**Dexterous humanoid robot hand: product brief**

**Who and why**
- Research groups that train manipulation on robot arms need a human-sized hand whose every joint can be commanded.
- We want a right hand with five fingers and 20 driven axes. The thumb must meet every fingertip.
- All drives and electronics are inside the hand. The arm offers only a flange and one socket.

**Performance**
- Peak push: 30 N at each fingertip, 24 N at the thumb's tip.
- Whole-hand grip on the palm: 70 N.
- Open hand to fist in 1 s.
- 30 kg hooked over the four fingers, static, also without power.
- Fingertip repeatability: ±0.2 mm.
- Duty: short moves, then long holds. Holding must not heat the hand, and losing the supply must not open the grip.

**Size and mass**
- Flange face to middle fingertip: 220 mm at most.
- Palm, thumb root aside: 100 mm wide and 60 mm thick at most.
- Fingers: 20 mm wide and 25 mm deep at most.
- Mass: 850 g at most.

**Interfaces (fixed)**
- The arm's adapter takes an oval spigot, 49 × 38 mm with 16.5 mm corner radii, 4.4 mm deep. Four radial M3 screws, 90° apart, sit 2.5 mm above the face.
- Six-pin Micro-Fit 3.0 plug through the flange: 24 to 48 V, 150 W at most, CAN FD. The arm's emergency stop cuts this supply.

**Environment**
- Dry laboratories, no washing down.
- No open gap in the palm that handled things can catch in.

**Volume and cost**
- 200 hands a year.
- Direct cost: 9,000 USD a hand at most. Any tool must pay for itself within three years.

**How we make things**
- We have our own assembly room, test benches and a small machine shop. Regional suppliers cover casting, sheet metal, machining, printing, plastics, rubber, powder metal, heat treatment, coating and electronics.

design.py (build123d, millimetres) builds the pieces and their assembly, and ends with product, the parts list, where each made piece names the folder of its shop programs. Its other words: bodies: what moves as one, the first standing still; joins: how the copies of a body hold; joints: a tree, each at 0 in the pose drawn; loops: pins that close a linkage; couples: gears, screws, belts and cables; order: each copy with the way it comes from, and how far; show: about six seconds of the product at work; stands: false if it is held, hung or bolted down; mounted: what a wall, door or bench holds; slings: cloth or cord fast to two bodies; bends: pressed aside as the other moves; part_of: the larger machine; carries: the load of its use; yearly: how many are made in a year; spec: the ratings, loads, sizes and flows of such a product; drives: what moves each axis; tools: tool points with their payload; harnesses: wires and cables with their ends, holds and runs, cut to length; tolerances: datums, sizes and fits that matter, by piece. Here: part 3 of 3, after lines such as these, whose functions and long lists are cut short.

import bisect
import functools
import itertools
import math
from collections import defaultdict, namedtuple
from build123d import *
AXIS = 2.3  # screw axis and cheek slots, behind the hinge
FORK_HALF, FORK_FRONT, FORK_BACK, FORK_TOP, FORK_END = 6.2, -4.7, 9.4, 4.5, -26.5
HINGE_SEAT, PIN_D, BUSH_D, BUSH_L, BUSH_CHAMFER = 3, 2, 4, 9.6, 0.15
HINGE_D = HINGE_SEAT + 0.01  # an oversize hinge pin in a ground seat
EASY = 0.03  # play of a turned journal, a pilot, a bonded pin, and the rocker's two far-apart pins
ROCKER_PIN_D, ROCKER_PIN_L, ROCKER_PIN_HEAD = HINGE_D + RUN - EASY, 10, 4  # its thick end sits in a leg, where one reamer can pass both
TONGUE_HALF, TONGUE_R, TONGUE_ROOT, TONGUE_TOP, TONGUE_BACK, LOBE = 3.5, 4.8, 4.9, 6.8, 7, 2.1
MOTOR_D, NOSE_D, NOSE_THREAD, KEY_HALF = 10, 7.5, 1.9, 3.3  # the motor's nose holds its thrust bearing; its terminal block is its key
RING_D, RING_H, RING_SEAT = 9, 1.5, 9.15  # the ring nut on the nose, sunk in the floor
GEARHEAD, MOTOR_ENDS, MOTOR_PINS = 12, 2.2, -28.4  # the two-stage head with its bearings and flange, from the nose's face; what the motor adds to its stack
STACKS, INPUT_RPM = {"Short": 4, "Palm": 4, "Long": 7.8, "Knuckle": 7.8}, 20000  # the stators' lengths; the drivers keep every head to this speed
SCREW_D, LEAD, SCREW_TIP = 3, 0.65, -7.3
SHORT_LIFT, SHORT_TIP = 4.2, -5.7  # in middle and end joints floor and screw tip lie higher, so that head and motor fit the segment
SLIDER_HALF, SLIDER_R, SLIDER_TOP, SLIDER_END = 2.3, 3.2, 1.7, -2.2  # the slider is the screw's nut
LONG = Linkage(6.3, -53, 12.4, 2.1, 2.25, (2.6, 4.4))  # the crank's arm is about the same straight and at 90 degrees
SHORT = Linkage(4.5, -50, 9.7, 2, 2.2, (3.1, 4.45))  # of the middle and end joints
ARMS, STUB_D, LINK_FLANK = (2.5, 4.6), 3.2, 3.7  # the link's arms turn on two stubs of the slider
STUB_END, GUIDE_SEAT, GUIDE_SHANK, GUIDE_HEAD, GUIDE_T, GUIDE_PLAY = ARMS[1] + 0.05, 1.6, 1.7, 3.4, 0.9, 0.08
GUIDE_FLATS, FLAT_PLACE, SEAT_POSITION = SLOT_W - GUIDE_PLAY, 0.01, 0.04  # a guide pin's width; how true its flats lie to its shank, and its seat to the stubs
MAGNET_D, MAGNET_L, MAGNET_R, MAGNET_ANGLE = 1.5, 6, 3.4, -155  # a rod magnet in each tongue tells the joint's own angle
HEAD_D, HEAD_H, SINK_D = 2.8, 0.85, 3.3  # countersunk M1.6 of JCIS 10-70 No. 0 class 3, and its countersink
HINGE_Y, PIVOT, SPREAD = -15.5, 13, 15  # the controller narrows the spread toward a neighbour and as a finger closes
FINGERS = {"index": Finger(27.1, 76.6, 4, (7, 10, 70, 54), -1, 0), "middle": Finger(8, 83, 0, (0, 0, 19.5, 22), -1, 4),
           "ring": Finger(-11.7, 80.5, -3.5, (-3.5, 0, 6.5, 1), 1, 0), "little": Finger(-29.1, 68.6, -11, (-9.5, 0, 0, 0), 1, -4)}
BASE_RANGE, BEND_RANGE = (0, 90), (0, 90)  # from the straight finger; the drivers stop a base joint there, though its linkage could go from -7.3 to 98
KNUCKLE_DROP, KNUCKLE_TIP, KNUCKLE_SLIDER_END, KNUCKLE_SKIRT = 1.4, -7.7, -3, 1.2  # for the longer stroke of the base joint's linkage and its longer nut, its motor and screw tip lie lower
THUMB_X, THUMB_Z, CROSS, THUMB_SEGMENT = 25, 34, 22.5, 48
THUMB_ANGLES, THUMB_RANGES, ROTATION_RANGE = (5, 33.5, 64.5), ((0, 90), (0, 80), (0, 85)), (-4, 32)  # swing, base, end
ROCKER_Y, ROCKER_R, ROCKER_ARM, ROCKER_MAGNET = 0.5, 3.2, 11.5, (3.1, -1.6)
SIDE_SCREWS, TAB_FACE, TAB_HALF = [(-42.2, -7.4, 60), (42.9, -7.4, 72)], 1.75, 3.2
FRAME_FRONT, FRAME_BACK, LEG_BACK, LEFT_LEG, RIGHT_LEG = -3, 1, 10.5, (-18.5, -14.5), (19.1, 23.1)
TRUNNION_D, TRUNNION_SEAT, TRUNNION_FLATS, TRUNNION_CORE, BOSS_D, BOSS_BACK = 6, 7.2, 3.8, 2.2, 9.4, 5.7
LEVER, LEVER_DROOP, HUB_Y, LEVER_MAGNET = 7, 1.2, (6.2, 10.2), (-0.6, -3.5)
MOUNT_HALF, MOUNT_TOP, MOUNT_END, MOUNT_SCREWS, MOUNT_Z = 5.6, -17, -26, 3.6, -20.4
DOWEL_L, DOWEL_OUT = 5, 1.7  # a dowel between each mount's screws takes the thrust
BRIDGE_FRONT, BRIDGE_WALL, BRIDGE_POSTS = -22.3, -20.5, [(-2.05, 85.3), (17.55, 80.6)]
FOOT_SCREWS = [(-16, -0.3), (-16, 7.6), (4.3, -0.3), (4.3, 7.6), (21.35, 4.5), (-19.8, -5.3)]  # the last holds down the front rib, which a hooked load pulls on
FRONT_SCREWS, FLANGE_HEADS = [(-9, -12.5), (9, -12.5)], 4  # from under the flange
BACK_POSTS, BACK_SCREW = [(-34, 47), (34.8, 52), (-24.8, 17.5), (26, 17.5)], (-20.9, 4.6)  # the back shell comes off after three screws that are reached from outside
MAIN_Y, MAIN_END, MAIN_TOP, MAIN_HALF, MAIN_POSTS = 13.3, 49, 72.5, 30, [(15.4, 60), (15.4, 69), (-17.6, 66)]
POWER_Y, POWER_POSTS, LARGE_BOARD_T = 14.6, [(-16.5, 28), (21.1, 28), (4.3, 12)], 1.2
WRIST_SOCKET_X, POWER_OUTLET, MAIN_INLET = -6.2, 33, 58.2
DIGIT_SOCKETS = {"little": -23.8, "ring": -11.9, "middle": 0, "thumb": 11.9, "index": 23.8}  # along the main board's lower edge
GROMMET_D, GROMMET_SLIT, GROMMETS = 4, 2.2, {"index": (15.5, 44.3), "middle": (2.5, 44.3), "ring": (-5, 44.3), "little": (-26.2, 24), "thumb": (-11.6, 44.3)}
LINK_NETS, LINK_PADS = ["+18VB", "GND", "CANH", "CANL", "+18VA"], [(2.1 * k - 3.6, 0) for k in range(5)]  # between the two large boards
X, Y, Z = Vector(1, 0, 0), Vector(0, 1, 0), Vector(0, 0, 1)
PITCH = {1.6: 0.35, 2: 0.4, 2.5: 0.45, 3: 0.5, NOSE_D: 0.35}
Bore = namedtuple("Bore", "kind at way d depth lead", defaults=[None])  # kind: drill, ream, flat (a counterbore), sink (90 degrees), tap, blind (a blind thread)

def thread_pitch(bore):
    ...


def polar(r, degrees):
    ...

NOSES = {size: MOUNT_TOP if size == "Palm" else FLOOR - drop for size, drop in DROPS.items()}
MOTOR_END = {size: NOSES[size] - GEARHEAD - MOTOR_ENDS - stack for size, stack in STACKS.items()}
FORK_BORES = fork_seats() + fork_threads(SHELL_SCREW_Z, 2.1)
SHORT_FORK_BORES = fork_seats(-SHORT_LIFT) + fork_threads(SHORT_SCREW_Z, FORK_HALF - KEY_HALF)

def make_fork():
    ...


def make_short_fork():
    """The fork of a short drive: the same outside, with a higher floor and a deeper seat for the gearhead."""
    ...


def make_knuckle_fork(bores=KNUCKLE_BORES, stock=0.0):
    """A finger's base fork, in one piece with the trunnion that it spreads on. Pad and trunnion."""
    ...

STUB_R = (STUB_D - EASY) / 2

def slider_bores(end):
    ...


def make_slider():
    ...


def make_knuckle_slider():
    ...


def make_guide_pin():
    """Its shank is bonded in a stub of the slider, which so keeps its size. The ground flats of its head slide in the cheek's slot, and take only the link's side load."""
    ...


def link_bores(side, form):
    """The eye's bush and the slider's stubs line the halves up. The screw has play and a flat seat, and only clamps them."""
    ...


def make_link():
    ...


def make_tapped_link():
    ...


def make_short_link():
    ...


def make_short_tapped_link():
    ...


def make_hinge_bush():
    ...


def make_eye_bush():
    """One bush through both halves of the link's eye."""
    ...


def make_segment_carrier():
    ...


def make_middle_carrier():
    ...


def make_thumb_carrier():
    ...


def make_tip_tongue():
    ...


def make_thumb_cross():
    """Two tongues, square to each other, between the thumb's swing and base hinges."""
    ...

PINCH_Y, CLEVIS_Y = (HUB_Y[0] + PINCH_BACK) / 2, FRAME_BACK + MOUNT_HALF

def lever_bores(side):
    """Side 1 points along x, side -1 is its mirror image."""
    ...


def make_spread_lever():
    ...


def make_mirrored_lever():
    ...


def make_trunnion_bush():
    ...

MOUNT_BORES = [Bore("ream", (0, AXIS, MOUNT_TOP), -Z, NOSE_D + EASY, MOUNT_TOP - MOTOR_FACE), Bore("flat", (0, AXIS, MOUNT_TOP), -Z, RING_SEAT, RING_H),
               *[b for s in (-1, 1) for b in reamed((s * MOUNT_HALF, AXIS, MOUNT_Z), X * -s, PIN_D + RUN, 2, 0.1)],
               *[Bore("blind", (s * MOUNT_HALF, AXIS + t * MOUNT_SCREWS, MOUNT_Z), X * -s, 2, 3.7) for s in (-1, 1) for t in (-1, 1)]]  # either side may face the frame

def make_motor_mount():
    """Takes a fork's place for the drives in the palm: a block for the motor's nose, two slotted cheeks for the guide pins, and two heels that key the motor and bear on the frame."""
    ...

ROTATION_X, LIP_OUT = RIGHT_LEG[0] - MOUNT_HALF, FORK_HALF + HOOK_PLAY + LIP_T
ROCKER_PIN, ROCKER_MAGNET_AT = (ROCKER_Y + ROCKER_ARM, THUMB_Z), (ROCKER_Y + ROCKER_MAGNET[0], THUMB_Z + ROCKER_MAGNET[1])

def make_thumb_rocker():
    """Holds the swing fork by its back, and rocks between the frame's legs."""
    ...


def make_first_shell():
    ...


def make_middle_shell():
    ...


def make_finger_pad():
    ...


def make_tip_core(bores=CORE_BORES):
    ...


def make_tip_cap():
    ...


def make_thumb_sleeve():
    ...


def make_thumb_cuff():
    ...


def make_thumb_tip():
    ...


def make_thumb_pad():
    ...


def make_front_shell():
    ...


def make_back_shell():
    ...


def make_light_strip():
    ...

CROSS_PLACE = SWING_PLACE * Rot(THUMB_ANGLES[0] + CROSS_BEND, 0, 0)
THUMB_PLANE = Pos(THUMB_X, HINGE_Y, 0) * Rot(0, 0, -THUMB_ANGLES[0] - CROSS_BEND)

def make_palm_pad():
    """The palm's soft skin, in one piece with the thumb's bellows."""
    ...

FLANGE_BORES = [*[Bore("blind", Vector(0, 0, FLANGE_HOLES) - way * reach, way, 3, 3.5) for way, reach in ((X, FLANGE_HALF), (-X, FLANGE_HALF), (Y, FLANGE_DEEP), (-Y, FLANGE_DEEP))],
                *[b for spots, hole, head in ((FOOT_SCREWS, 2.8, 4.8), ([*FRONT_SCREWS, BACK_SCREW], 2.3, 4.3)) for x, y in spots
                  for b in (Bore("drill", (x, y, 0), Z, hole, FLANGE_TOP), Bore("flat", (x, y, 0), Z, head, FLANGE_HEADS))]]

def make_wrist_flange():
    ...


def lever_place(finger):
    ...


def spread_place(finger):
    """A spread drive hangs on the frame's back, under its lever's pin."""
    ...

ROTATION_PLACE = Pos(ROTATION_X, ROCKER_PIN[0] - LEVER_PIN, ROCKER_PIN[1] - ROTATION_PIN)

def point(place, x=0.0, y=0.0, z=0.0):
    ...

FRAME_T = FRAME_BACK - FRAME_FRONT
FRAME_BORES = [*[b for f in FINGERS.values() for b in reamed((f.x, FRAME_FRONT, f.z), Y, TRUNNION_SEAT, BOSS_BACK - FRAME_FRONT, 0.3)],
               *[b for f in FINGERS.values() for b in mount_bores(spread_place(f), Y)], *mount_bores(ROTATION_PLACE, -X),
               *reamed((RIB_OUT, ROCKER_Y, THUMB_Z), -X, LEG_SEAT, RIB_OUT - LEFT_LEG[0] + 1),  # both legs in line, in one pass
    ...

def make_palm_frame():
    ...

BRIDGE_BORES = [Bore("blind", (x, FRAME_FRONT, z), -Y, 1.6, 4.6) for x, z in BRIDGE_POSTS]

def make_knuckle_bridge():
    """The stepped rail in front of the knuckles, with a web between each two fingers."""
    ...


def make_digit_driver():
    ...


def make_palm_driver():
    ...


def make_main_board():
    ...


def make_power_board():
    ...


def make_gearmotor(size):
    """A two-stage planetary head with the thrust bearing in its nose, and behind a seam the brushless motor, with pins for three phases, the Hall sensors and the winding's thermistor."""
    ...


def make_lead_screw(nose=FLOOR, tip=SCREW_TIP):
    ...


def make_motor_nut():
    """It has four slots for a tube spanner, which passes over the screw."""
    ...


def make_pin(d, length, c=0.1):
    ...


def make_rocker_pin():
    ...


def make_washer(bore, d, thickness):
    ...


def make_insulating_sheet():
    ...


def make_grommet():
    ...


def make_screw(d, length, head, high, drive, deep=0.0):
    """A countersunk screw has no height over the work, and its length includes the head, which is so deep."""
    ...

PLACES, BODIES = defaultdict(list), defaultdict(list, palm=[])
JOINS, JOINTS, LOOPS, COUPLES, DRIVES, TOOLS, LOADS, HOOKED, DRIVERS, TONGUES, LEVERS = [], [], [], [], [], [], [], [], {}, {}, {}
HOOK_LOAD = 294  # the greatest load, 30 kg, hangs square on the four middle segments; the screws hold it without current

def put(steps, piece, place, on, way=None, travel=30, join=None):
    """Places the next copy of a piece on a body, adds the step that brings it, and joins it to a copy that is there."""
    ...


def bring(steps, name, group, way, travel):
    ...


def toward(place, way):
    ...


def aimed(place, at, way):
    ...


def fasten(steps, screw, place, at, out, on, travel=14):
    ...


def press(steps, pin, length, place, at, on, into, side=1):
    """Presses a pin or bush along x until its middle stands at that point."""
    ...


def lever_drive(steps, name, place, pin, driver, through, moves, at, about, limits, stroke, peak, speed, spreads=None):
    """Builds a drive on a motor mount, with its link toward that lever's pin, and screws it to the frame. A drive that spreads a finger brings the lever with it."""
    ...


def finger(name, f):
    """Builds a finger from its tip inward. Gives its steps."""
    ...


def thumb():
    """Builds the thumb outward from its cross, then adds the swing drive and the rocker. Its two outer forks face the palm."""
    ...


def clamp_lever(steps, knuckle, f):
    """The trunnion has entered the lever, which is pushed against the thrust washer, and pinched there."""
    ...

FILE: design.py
def hand():
    steps, here = [], Location()
    frame = put(steps, "Palm frame", here, "palm")
    for f in FINGERS.values():
        put(steps, "Trunnion bush", aimed(here, (f.x, FRAME_FRONT, f.z), Y), "palm", -Y, 8, (frame, "press"))
    for x, z in GROMMETS.values():
        put(steps, "Grommet", aimed(here, (x, FRAME_FRONT, z), Y), "palm", -Y, 8)
    lever_drive(steps, "thumb rotation", ROTATION_PLACE, (ROTATION_X, *ROCKER_PIN), "Digit driver", -X, "thumb rocker", (0, ROCKER_Y, THUMB_Z), X, ROTATION_RANGE, [-0.9, 5.8], 3.9, 70)
    bring(steps, "thumb", thumb(), -Y, 40)
    for s, x in ((-1, LEFT_LEG[0]), (1, RIGHT_LEG[1])):
        press(steps, "Rocker pin", ROCKER_PIN_L, here, (x - s * ROCKER_PIN_L / 2, ROCKER_Y, THUMB_Z), "palm", frame, s)
    press(steps, "Link pin", 2 * TONGUE_HALF, here, (ROTATION_X, *ROCKER_PIN), "thumb rocker", "Thumb rocker-1")
    for name, f in FINGERS.items():
        pin, limits = point(lever_place(f), f.side * LEVER, CLEVIS_Y, -LEVER_DROOP), [f.rest + s * SPREAD - f.angles[0] for s in (-1, 1)]
        put(steps, "Thrust washer", aimed(here, (f.x, BOSS_BACK, f.z), Y), "palm", Y, 8)  # grease keeps it on the boss until the trunnion comes
        lever_drive(steps, f"{name} spread", spread_place(f), pin, "Palm driver", Y, f"{name} knuckle", (f.x, FRAME_BACK, f.z), Y, limits, [-2.3, 2.3], 1.8, 110, f)
    for name, f in FINGERS.items():
        bring(steps, name, finger(name, f), -Y, 40)
        clamp_lever(steps, f"{name} knuckle", f)
    put(steps, "Knuckle bridge", here, "palm", -Y, 30)
    for x, z in BRIDGE_POSTS:
        fasten(steps, "Sunk screw 8", here, (x, FRAME_BACK, z), Y, "palm", 22)
    put(steps, "Insulating sheet", Pos(-2, FRAME_BACK + 2 * MOUNT_HALF, MAIN_INLET), "palm", Y, 8, ("Motor mount-3", "glue"))  # on the mounts, under the main board's soldered wires
    for piece, y, posts in (("Main board", MAIN_Y, MAIN_POSTS), ("Power board", POWER_Y, POWER_POSTS)):
        put(steps, piece, Location(Plane((0, y, 0), x_dir=-X, z_dir=Y)), "palm", Y, 15)
        for x, z in posts:
            fasten(steps, "Pan screw", here, (x, y + LARGE_BOARD_T, z), Y, "palm")
    put(steps, "Wrist flange", here, "palm", -Z, 15)
    for x, y in FOOT_SCREWS:
        fasten(steps, "Flange screw", here, (x, y, FLANGE_HEADS), -Z, "palm")
    front = put(steps, "Front shell", here, "palm", -Y, 30)
    for x, y in FRONT_SCREWS:
        fasten(steps, "Tapping screw", here, (x, y, FLANGE_HEADS), -Z, "palm", 16)
    pad = put(steps, "Palm pad", here, "palm", toward(THUMB_PLANE, X), 60, (front, "glue"))
    JOINS.append([pad, "Thumb sleeve-1", "press"])  # its lip is only stretched over the sleeve, so that it comes off with the front shell
    sides, group = [(Vector(screw), X * math.copysign(1, screw[0])) for screw in SIDE_SCREWS], []
    back = put(group, "Back shell", here, "palm")
    put(group, "Light strip", here, "palm", Y, 8, (back, "glue"))
    for at, out in sides:
        put(group, "Insert", aimed(here, at - out * TAB_FACE, out), "palm", out, 6, (back, "press"))  # melted in
    bring(steps, "back", group, Y, 40)
    fasten(steps, "Tapping screw", here, (*BACK_SCREW, FLANGE_HEADS), -Z, "palm", 16)
    for at, out in sides:
        fasten(steps, "Side screw", here, at, out, "palm")
    return steps


ORDER = hand()

# ---- Wiring
# 24 to 48 V, 150 W at most, and CAN FD come from the arm through the Micro-Fit socket in the flange; the arm's stop button cuts this supply.
# Power board: fuse 8 A and two synchronous converters. Rail +18VA, 5 A, feeds the little, ring and middle finger; +18VB, 5 A, thumb, index and main board.
# Main board: 3.3 V, 0.1 A, for its controller, and a 23 V flat clamp on each rail. A JST SH 8 for each digit carries 18 V and RS-485 twice:
# behind a slow 0.5 A fuse to its spread drive (1 A to the thumb's rotation), and behind a slow 1 A fuse to the chain of the other three.
# Each axis has its driver on its motor's pins: a bridge of 5 A peak, a step-down module for 3.3 V, and a field sensor that reads the magnet beyond the hinge.
# The drivers limit each motor to 20,000 rpm and to its axis's peak torque, a chain's mean supply to 0.6 A, which only slows a full grip, and all together to 150 W.
# One motor of a chain at a time gives the last squeeze, with 1.8 A for 0.2 s at most, while the other screws hold.
# They short the windings above 19 V, and cut back at 100 C in the winding. The screws lock themselves, so a joint at rest draws no current and needs no brake.
# The soldered ends of the wires are potted over their insulation; the beads aren't drawn
CHAIN_AMPS, ROTATION_AMPS = {1: 0.2, 2: 0.45, 3: 0.6}, 0.3  # at rated torque, by the number of motors behind a wire
GAP_X, WIRE, CHAIN_WIRE = 4.2, "AWG32 flex", "AWG30 PTFE flex"
PAIRS = {-1: (("+18V", "grey"), ("GND", "black")), 1: (("A", "white"), ("B", "black"))}  # on either side of a tongue
HARNESSES = []


def pads(name, side, upper, out=None):
    copy, place = DRIVERS[name]
    return {"board": copy, "ref": f"J{1 + (side > 0) + 2 * upper}", "out": toward(place, out or (0, 0.7, 0.7 if upper else -0.7))}


def tied(on, at, along):
    return {"tie": on, "at": at, "along": along}


def loop(place, side, angle, limits):
    """From a driver's upper pads round the back of the hinge bush, in the gap beside the tongue. The slack is least when the joint is bent."""
    slack = 1 - angle / limits[1]
    way = [(-1.5, -7), polar(4.2, -85 + 10 * slack), polar(3 + 1.7 * slack, -30), polar(3 + 2 * slack, 20 + angle / 3), polar(3 + slack, 60 + 0.7 * angle)]
    return [point(place, side * GAP_X, *p) for p in way]


def jumper(name, side, first, second, run, motors, holds):
    wires = [[net, f"a.{k}", f"b.{k}", f"{CHAIN_WIRE if side < 0 else WIRE} {colour}", CHAIN_AMPS[motors] if side < 0 else 0.03] for k, (net, colour) in enumerate(PAIRS[side], 1)]
    HARNESSES.append({"name": f"{name} {'supply' if side < 0 else 'bus'}", "after": second["board"], "ends": {"a": {**first, "after": first["board"]}, "b": second}, "holds": holds,
                      "runs": [{"via": ["a", *run, "b"], "cover": "twisted"}], "wires": wires})


def digit_wiring(side):
    def across(inner, outer, angle, limits, motors, lengths):
        """Over one hinge. The pair is glued to the tongue's side, so that only the loop moves."""
        place = DRIVERS[inner][1]
        bent = place * Rot(angle, 0, 0)
        hold = {"by": "glue", "on": TONGUES[inner], "at": point(bent, side * GAP_X, -2, 3.6), "along": toward(bent, (0, -0.6, 0.8))}
        jumper(inner, side, pads(inner, side, True), pads(outer, side, False), [lengths[0], *loop(place, side, angle, limits), "tongue", lengths[1]], motors, {"tongue": hold})

    for name, f in FINGERS.items():
        across(f"{name} base bend", f"{name} middle bend", f.angles[1], BASE_RANGE, 2, (23, 4))
        across(f"{name} middle bend", f"{name} end bend", f.angles[2], BEND_RANGE, 1, (23, 4))
    swing, base = "thumb swing", "thumb base bend"
    across("thumb end bend", base, THUMB_ANGLES[2], THUMB_RANGES[2], 1, (23, 13))
    loops = [loop(DRIVERS[name][1], side, a, limits) for name, a, limits in zip((swing, base), THUMB_ANGLES, THUMB_RANGES)]
    middle, length = tied("Thumb cross-1", point(CROSS_PLACE, side * GAP_X, side * GAP_X, CROSS / 2), toward(CROSS_PLACE, Z)), 31 if side < 0 else 28
    jumper(swing, side, pads(swing, side, True), pads(base, side, True), [length, *loops[0], "cross", length, *loops[1][::-1]], 2, {"cross": middle})


def palm_wiring(name, to_first, to_frame, to_chain):
    """A digit's lead from the main board: one branch to its first drive, one through the frame to the chain of the others."""
    number = list(DIGIT_SOCKETS).index(name) + 1
    first, chain = ("thumb rotation", "thumb swing") if name == "thumb" else (f"{name} spread", f"{name} base bend")
    plugged, soldered = (chain, first) if name == "thumb" else (first, chain)
    ends = {"main": {"board": "Main board-1", "ref": f"J{number}", "keyed": "a label with the digit's name"}, "plug": {"board": DRIVERS[plugged][0], "ref": "J1", "fitted_in_place": plugged == chain}}
    (x, z), place = GROMMETS[name], DRIVERS[soldered][1]
    holds = {"frame": {"by": f"Grommet-{list(GROMMETS).index(name) + 1}", "at": (x, FRAME_FRONT + FRAME_T / 2, z), "along": -Y}}
    if name == "thumb":
        ends.update(supply=pads(soldered, -1, True, (-0.7, 0.7, 0)), bus=pads(soldered, 1, True, (-0.4, 0.7, 0.6)))
        holds["split"] = {"at": point(place, -8, -1.5, -3), "along": -Z}
        runs = [["main", *to_first, "split"], ["frame", *to_chain, "plug"], ["split", 10, "supply"], ["split", 16, point(place, -5, -1.4, -7.8), point(place, 0, -1.6, -8.2), "bus"]]
    else:
        ends.update(supply=pads(soldered, -1, False, (0, 0.45, -0.9)), bus=pads(soldered, 1, False, (0, 0.45, -0.9)))
        holds["split"] = tied(next(d["by"][0] for d in DRIVES if d["joint"] == chain), point(place, 0, -3.65, -40), toward(place, Z))
        runs = [["main", *to_first, "plug"], ["frame", *to_chain, "split"], ["split", 9, "supply"], ["split", 9, "bus"]]
    bus, wires = ("A1", "B1") if number <= 3 else ("A2", "B2"), []
    single = (CHAIN_WIRE, ROTATION_AMPS) if name == "thumb" else (WIRE, CHAIN_AMPS[1])
    for start, joint, fused, size, amps in ((1, first, "FIRST", *single), (5, chain, "CHAIN", CHAIN_WIRE, CHAIN_AMPS[3])):
        nets = [f"{fused}{number}", "GND", *bus]
        pins = [f"plug.{k}" for k in (1, 2, 3, 4)] if joint == plugged else ["supply.1", "supply.2", "bus.1", "bus.2"]
        for k, (net, colour) in enumerate(PAIRS[-1] + PAIRS[1]):
            wires.append([net if net == "GND" else f"{nets[k]}>{net}", f"main.{start + k}", pins[k], f"{size if k < 2 else WIRE} {colour}", amps if k < 2 else 0.03])
    HARNESSES.append({"name": f"{name} lead", "after": "Main board-1", "ends": ends, "holds": holds, "runs": [["main", *to_frame, "frame"], *runs], "wires": wires})


digit_wiring(-1)
digit_wiring(1)
palm_wiring("index", [28, (26, 15, 42), (28.5, 13.5, 36), (30, 10.5, 32.5), (31, 7, 34.5)], [24, (22, 15, 43), (18, 13, 44.5), (16, 8, 46)],
            [30, (16, -8, 44.3), (18, -14, 43.5), (22, -18, 44.5)])

palm_wiring("middle", [19, (1, 14, 43), (3, 9.5, 40), (6.5, 6.8, 40.5)], [19.5, (-0.5, 13.5, 42.8), (1, 6, 43.8)], [28, (2.5, -8, 45), (3, -14, 45.5), (6.5, -18.5, 49.5)])
palm_wiring("ring", [21, (-12.5, 14.5, 42), (-13.5, 11.5, 38), (-15.3, 7.5, 38)], [22, (-10, 13.5, 42.5), (-7, 7, 43.5)], [29, (-5, -8, 44), (-5, -14, 43), (-8.5, -18.5, 45.5)])
palm_wiring("little", [34, (-25.5, 15, 40), (-26.5, 13.5, 31), (-27, 10.5, 26), (-29, 7.5, 26)], [35, (-23.5, 13.5, 39), (-23, 12, 31), (-24.5, 7, 24.5)],
            [33, (-26.2, -9, 24), (-25.5, -15, 28), (-24.5, -18.5, 35)])
palm_wiring("thumb", [22, (9.5, 15, 43), (7, 11, 38.5), (5.5, 6, 37)], [38, (9, 16.5, 42), (3, 13, 38.5), (-6, 9, 39), (-11, 5, 42.5)],
            [37, (-12.5, -8, 43), (-18, -11, 38), (-21, -16, 32), (-18, -20.5, 33.5)])
HARNESSES.append({"name": "board link", "after": "Power board-1",
                  "ends": {"power": {"board": "Power board-1", "ref": "J2", "out": (0, 0.8, 0.6)}, "main": {"board": "Main board-1", "ref": "J6", "out": (0, 0.8, -0.6)}},
                  "runs": [["power", 30, (-0.6, 19, 40), (-0.6, 18.8, 53), "main"]],
                  "wires": [[net, f"power.{k}", f"main.{k}", size, amps] for k, (net, (size, amps)) in enumerate(zip(LINK_NETS, (
                      ("AWG24 PTFE orange", 1.8), ("AWG22 PTFE black", 4.2), ("AWG28 yellow", 0.05), ("AWG28 green", 0.05), ("AWG24 PTFE red", 2.4))), 1)]})


def copies(piece, shape):
    return [place * shape for place in PLACES[piece]]


if __name__ == "__main__":
    assembly = Compound(children=[
        *copies("Palm frame", make_palm_frame()),  # Palm frame
        *copies("Wrist flange", make_wrist_flange()),  # Wrist flange
        *copies("Knuckle bridge", make_knuckle_bridge()),  # Knuckle bridge
        *copies("Front shell", make_front_shell()),  # Front shell
        *copies("Back shell", make_back_shell()),  # Back shell
        *copies("Palm pad", make_palm_pad()),  # Palm pad
        *copies("Light strip", make_light_strip()),  # Light strip
        *copies("Fork", make_fork()),  # Fork
        *copies("Short fork", make_short_fork()),  # Short fork
        *copies("Slider", make_slider()),  # Slider
        *copies("Knuckle slider", make_knuckle_slider()),  # Knuckle slider
        *copies("Eye bush", make_eye_bush()),  # Eye bush
        *copies("Link", make_link()),  # Link
        *copies("Tapped link", make_tapped_link()),  # Tapped link
        *copies("Short link", make_short_link()),  # Short link
        *copies("Short tapped link", make_short_tapped_link()),  # Short tapped link
        *copies("Guide pin", make_guide_pin()),  # Guide pin
        *copies("Hinge bush", make_hinge_bush()),  # Hinge bush
        *copies("Segment carrier", make_segment_carrier()),  # Segment carrier
        *copies("Middle carrier", make_middle_carrier()),  # Middle carrier
        *copies("Tip tongue", make_tip_tongue()),  # Tip tongue
        *copies("First shell", make_first_shell()),  # First shell
        *copies("Middle shell", make_middle_shell()),  # Middle shell
        *copies("Finger pad", make_finger_pad()),  # Finger pad
        *copies("Tip core", make_tip_core()),  # Tip core
        *copies("Tip cap", make_tip_cap()),  # Tip cap
        *copies("Knuckle fork", make_knuckle_fork()),  # Knuckle fork
        *copies("Trunnion bush", make_trunnion_bush()),  # Trunnion bush
        *copies("Spread lever", make_spread_lever()),  # Spread lever
        *copies("Mirrored lever", make_mirrored_lever()),  # Mirrored lever
        *copies("Motor mount", make_motor_mount()),  # Motor mount
        *copies("Thumb rocker", make_thumb_rocker()),  # Thumb rocker
        *copies("Thumb cross", make_thumb_cross()),  # Thumb cross
        *copies("Thumb carrier", make_thumb_carrier()),  # Thumb carrier
        *copies("Thumb sleeve", make_thumb_sleeve()),  # Thumb sleeve
        *copies("Thumb cuff", make_thumb_cuff()),  # Thumb cuff
        *copies("Thumb tip", make_thumb_tip()),  # Thumb tip
        *copies("Thumb pad", make_thumb_pad()),  # Thumb pad
        *copies("Digit driver", make_digit_driver()),  # Digit driver
        *copies("Palm driver", make_palm_driver()),  # Palm driver
        *copies("Main board", make_main_board()),  # Main board
        *copies("Power board", make_power_board()),  # Power board
        *copies("Short gearmotor", make_gearmotor("Short")),  # Short gearmotor
        *copies("Short drive screw", make_lead_screw(NOSES["Short"], SHORT_TIP)),  # Short drive screw
        *copies("Palm gearmotor", make_gearmotor("Palm")),  # Palm gearmotor
        *copies("Palm drive screw", make_lead_screw(NOSES["Palm"])),  # Palm drive screw
        *copies("Long gearmotor", make_gearmotor("Long")),  # Long gearmotor
        *copies("Long drive screw", make_lead_screw()),  # Long drive screw
        *copies("Knuckle gearmotor", make_gearmotor("Knuckle")),  # Knuckle gearmotor
        *copies("Knuckle drive screw", make_lead_screw(NOSES["Knuckle"], KNUCKLE_TIP)),  # Knuckle drive screw
        *copies("Motor nut", make_motor_nut()),  # Motor nut
        *copies("Rocker pin", make_rocker_pin()),  # Rocker pin
        *copies("Mount dowel", make_pin(PIN_D, DOWEL_L, 0.2)),  # Mount dowel
        *copies("Hinge pin", make_pin(HINGE_D, 2 * FORK_HALF)),  # Hinge pin
        *copies("Link pin", make_pin(PIN_D, 2 * TONGUE_HALF)),  # Link pin
        *copies("Insert", make_washer(2, 3, -3)),  # Insert
        *copies("Tip pin", make_pin(PIN_D, 12, 0.2)),  # Tip pin
        *copies("Grommet", make_grommet()),  # Grommet
        *copies("Insulating sheet", make_insulating_sheet()),  # Insulating sheet
        *copies("Magnet", make_washer(0, MAGNET_D, MAGNET_L)),  # Magnet
        *copies("Lever magnet", make_washer(0, MAGNET_D, HUB_Y[1] - HUB_Y[0])),  # Lever magnet
        *copies("Thrust washer", make_washer(6.1, 9, 0.5)),  # Thrust washer
        *copies("Pan screw", make_screw(2, 4, 4, 1.6, "cross")),  # Pan screw
        *copies("Flange screw", make_screw(2.5, 8, 4.5, 2.5, "socket")),  # Flange screw
        *copies("Tapping screw", make_screw(2.2, 10, 4, 1.6, "cross")),  # Tapping screw
        *copies("Side screw", make_screw(2, 5, 3.8, 0, "slot", 1.2)),  # Side screw
        *copies("Pinch screw", make_screw(1.6, 8, HEAD_D, 0.8, "cross")),  # Pinch screw
        *copies("Link screw", make_screw(1.6, 7, HEAD_D, 0.8, "cross")),  # Link screw
        *copies("Mount screw", make_screw(2, 7, 3.5, 0, "cross", 0.9)),  # Mount screw
        *copies("Sunk screw 3", make_screw(1.6, 3, HEAD_D, 0, "cross", HEAD_H)),  # Sunk screw 3
        *copies("Sunk screw 5", make_screw(1.6, 5, HEAD_D, 0, "cross", HEAD_H)),  # Sunk screw 5
        *copies("Sunk screw 8", make_screw(1.6, 8, HEAD_D, 0, "cross", HEAD_H)),  # Sunk screw 8
    ])


def threads(bores):
    return [{"male": False, "d": b.d, "pitch": thread_pitch(b), "from": b.at, "to": Vector(b.at) + b.way * b.depth} for b in bores if b.kind in ("tap", "blind")]


def made(names, material, finish, **more):
    return {name: {"folder": name.lower().replace(" ", "_"), "material": material, "finish": finish, **more} for name in names.split(", ")}


def small_screw(name, d, length, start=0.0, pitch=None):
    return {"bought": name, "material": "bolt steel 23MnB4", "finish": "zinc steel", "grams": round(0.006 * d * d * (length + 1.5), 2),
            "threads": [{"male": True, "d": d, "pitch": pitch or PITCH[d], "from": [0, 0, -start], "to": [0, 0, -length]}]}


def spindle_drive(size, ratio, torque, grams, tip=SCREW_TIP):
    """A drive maker joins a head of the usual size to a motor that is wound to order; the ratings are worked out, and not yet tested."""
    nose = NOSES[size]
    name = (f"brushless servo motor 10 x {nose - MOTOR_END[size]:.1f}, outer rotor on a stator 7.4 x {STACKS[size]}, 18 V, {INPUT_RPM} rpm at most, {torque} mN m peak for 0.2 s, Hall sensors, thermistor, "
            f"planetary gearbox {ratio}:1, two hardened stages, {GEARHEAD} long, thrust bearing 1200 N, hardened lead screw Tr {SCREW_D} x {LEAD}")
    return {f"{size} gearmotor": {"bought": name, "material": "stainless steel 304", "finish": "blackened steel", "grams": grams,
                                  "threads": [{"male": True, "d": NOSE_D, "pitch": PITCH[NOSE_D], "from": [0, AXIS, nose], "to": [0, AXIS, nose - NOSE_THREAD]}]},
            f"{size} drive screw": {"bought": name, "material": "bearing steel 100Cr6", "finish": "steel", "grams": 0.7,
                                    "threads": [{"male": True, "d": SCREW_D, "pitch": LEAD, "from": [0, 0, tip], "to": [0, 0, nose - 0.1]}]}}


def pose(base, middle, end, spreads, rotation, *thumb_angles):
    """Joint values for a posture, given as angles from the straight hand."""
    values = {"thumb rotation": rotation}
    for (name, f), spread in zip(FINGERS.items(), spreads):
        joints = (f"{name} spread", f"{name} base bend", f"{name} middle bend", f"{name} end bend")
        values.update({joint: to - drawn for joint, to, drawn in zip(joints, (spread, base, middle, end), f.angles)})
    values.update({joint: to - drawn for joint, to, drawn in zip(("thumb swing", "thumb base bend", "thumb end bend"), thumb_angles, THUMB_ANGLES)})
    return values


SILVER, PALE = "#c6c7c9 paint", "#c3cbca plastic"
TAPPED = {"Fork": FORK_BORES, "Short fork": SHORT_FORK_BORES, "Slider": slider_bores(SLIDER_END), "Knuckle slider": slider_bores(KNUCKLE_SLIDER_END),
          "Tapped link": link_bores(-1, LONG), "Short tapped link": link_bores(-1, SHORT), "Spread lever": lever_bores(1),
          "Mirrored lever": lever_bores(-1), "Motor mount": MOUNT_BORES, "Wrist flange": FLANGE_BORES, "Palm frame": FRAME_BORES, "Knuckle bridge": BRIDGE_BORES}
PIECES = {
    **made("Palm frame, Wrist flange, Spread lever, Mirrored lever, Motor mount, Segment carrier, Middle carrier, Thumb carrier, Tip tongue, Thumb cross, Thumb rocker", "aluminium 7075-T6", "aluminium"),
    **made("Knuckle bridge", "aluminium 6061-T6", "aluminium"),
    **made("Fork, Short fork, Knuckle fork, Link, Tapped link, Short link, Short tapped link", "stainless steel 420", "stainless steel"),
    **made("Hinge bush, Eye bush, Trunnion bush, Slider, Knuckle slider, Guide pin", "phosphor bronze", "bronze"),
    **made("First shell, Middle shell, Tip core", "PA6-GF30", SILVER),
    **made("Front shell, Back shell, Thumb sleeve, Thumb tip", "PA12", SILVER),
    **made("Finger pad, Tip cap, Thumb pad", "TPU", PALE),
    **made("Thumb cuff, Palm pad", "rubber NBR", PALE),
    **made("Light strip", "resin", "#b5121b plastic"),
    **made("Digit driver, Palm driver, Main board, Power board", "FR4", "black plastic"),
    **spindle_drive("Short", 22, 8.9, 7.3, SHORT_TIP),
    **spindle_drive("Palm", 15.5, 8.9, 6.9),
    **spindle_drive("Long", 15.5, 15.4, 9),
    **spindle_drive("Knuckle", 15.5, 15.4, 9, KNUCKLE_TIP),
    "Motor nut": {"bought": "slotted ring nut M7.5 x 0.35, 9 x 1.5, hardened, locking patch, comes with the drive", "material": "alloy steel 42CrMo4", "finish": "blackened steel", "grams": 0.22,
                  "threads": threads([Bore("tap", (0, 0, 0), Z, NOSE_D, RING_H)])},
    "Rocker pin": {"bought": "hardened and ground stepped dowel pin, 4 x 4 and 2.99 x 6, steel", "material": "bearing steel 100Cr6", "finish": "steel", "grams": 0.72},
    "Mount dowel": {"bought": "hardened and ground dowel pin 2 h4 x 5, steel", "material": "bearing steel 100Cr6", "finish": "steel", "grams": 0.12},
    "Hinge pin": {"bought": "hardened dowel pin 3.01 x 12.4, oversize, steel", "material": "bearing steel 100Cr6", "finish": "steel", "grams": 0.69},
    "Link pin": {"bought": "hardened and ground dowel pin 2 h4 x 7, steel", "material": "bearing steel 100Cr6", "finish": "steel", "grams": 0.17},
    "Insert": {"bought": "INSERT M2x3"},
    "Tip pin": {"bought": "ISO2338 2x12"},
    "Magnet": {"bought": "NdFeB rod magnet 1.5 x 6, magnetised across", "material": "NdFeB", "finish": "nickel", "grams": 0.08},
    "Lever magnet": {"bought": "NdFeB rod magnet 1.5 x 4, magnetised across", "material": "NdFeB", "finish": "nickel", "grams": 0.05},
    "Thrust washer": {"bought": "PTFE-faced thrust washer 6 x 9 x 0.5", "material": "phosphor bronze", "finish": "bronze", "grams": 0.14},
    "Grommet": {"bought": "split rubber cable grommet for a 4 hole in 4 plate, bore 1.5", "material": "rubber", "finish": "black rubber", "grams": 0.08},
    "Insulating sheet": {"bought": "self-adhesive polyester insulating tape 6 x 0.2, 18 long", "material": "PET", "finish": "black plastic", "grams": 0.03},
    "Pan screw": {"bought": "ISO7045 M2x4"},
    "Flange screw": {"bought": "ISO4762 M2.5x8 12.9"},
    "Tapping screw": small_screw("pan head screw for plastics 2.2 x 10", 2.2, 10, pitch=-0.8),
    "Side screw": small_screw("slotted countersunk screw M2 x 5, ISO 2009", 2, 5, 1.2),
    "Mount screw": small_screw("precision countersunk screw M2 x 7, JCIS 10-70 No. 0 class 3, hardened, locking patch", 2, 7, 0.9),
    **{name: small_screw(f"precision pan head screw M1.6 x {n}, JCIS 10-70 No. 0 class 3, hardened, locking patch", 1.6, n) for name, n in (("Link screw", 7), ("Pinch screw", 8))},
    **{f"Sunk screw {n}": small_screw(f"precision countersunk screw M1.6 x {n}, JCIS 10-70 No. 0 class 3, hardened, locking patch", 1.6, n, HEAD_H) for n in (3, 5, 8)},
}
for piece_name, piece_bores in TAPPED.items():
    PIECES[piece_name]["threads"] = threads(piece_bores)

# A slider's two guide pins must run in both cheeks at once. Their seats are spotted and drilled on the lathe's axis, in a collet.
SLIDER_LIMITS = {"general": "ISO 2768-mK", "datums": [[sum(ARMS) / 2, AXIS + STUB_R, 0], [0, AXIS + SCREW_D / 2 + 0.5, SLIDER_TOP]],
                 "features": [{"at": [s * (STUB_END - GUIDE_SHANK / 2), AXIS, 0], "d": GUIDE_SEAT, "position": SEAT_POSITION} for s in (-1, 1)]}
GUIDE_LIMITS = {"general": "ISO 2768-mK", "datums": [[(GUIDE_SEAT - EASY) / 2, 0, -GUIDE_SHANK / 2], [(GUIDE_SEAT + GUIDE_HEAD) / 4, 0, 0]],
                "features": [{"at": [0, s * GUIDE_FLATS / 2, GUIDE_T / 2], "place": FLAT_PLACE} for s in (-1, 1)]}

product = {
    "name": "Dexterous five-finger robot hand, 20 axes",
    "yearly": 200,
    "pieces": PIECES,
    "bodies": BODIES,
    "joins": JOINS,
    "joints": JOINTS,
    "loops": LOOPS,
    "couples": COUPLES,
    "drives": DRIVES,
    "tools": TOOLS,
    "slings": [["Palm pad-1", "palm", "thumb first segment"]],  # fast to both, its bellows folds as the thumb moves
    "bends": [["Palm pad-1", "Thumb cross-1"]],  # swung far, the cross pushes the root of the bellows aside
    "carries": [{"on": [c for hook in HOOKED for c in hook["on"]], "newtons": HOOK_LOAD, "way": Z}, *HOOKED],  # the pull on knuckles and frame, and the bending of each hooked finger
    "tolerances": {"Slider": SLIDER_LIMITS, "Knuckle slider": SLIDER_LIMITS, "Guide pin": GUIDE_LIMITS},
    "harnesses": HARNESSES,
    "order": ORDER,
    "stands": False,
    "mounted": ["Wrist flange-1"],
    "part_of": "robot arm",
    "spec": {"grams": 730, "volts": 24, "watts": 150, "loads": LOADS},
    "show": [{"move": pose(0, 0, 0, (17, 4, -8, -21), 0, 0, 15, 10), "seconds": 1},
             {"move": pose(82, 85, 50, (1, 0, -1, -3), 0, 0, 25, 30), "seconds": 1},
             {"move": pose(10, 15, 10, (6, 0, -4, -9), 20, 85, 30, 20), "seconds": 1.2},
             {"move": pose(40, 42, 25, (5, 0, -2, -5), 4, 65, 42, 35), "seconds": 1.2},
             {"move": {d["joint"]: 0 for d in DRIVES}, "seconds": 1.2}],
}
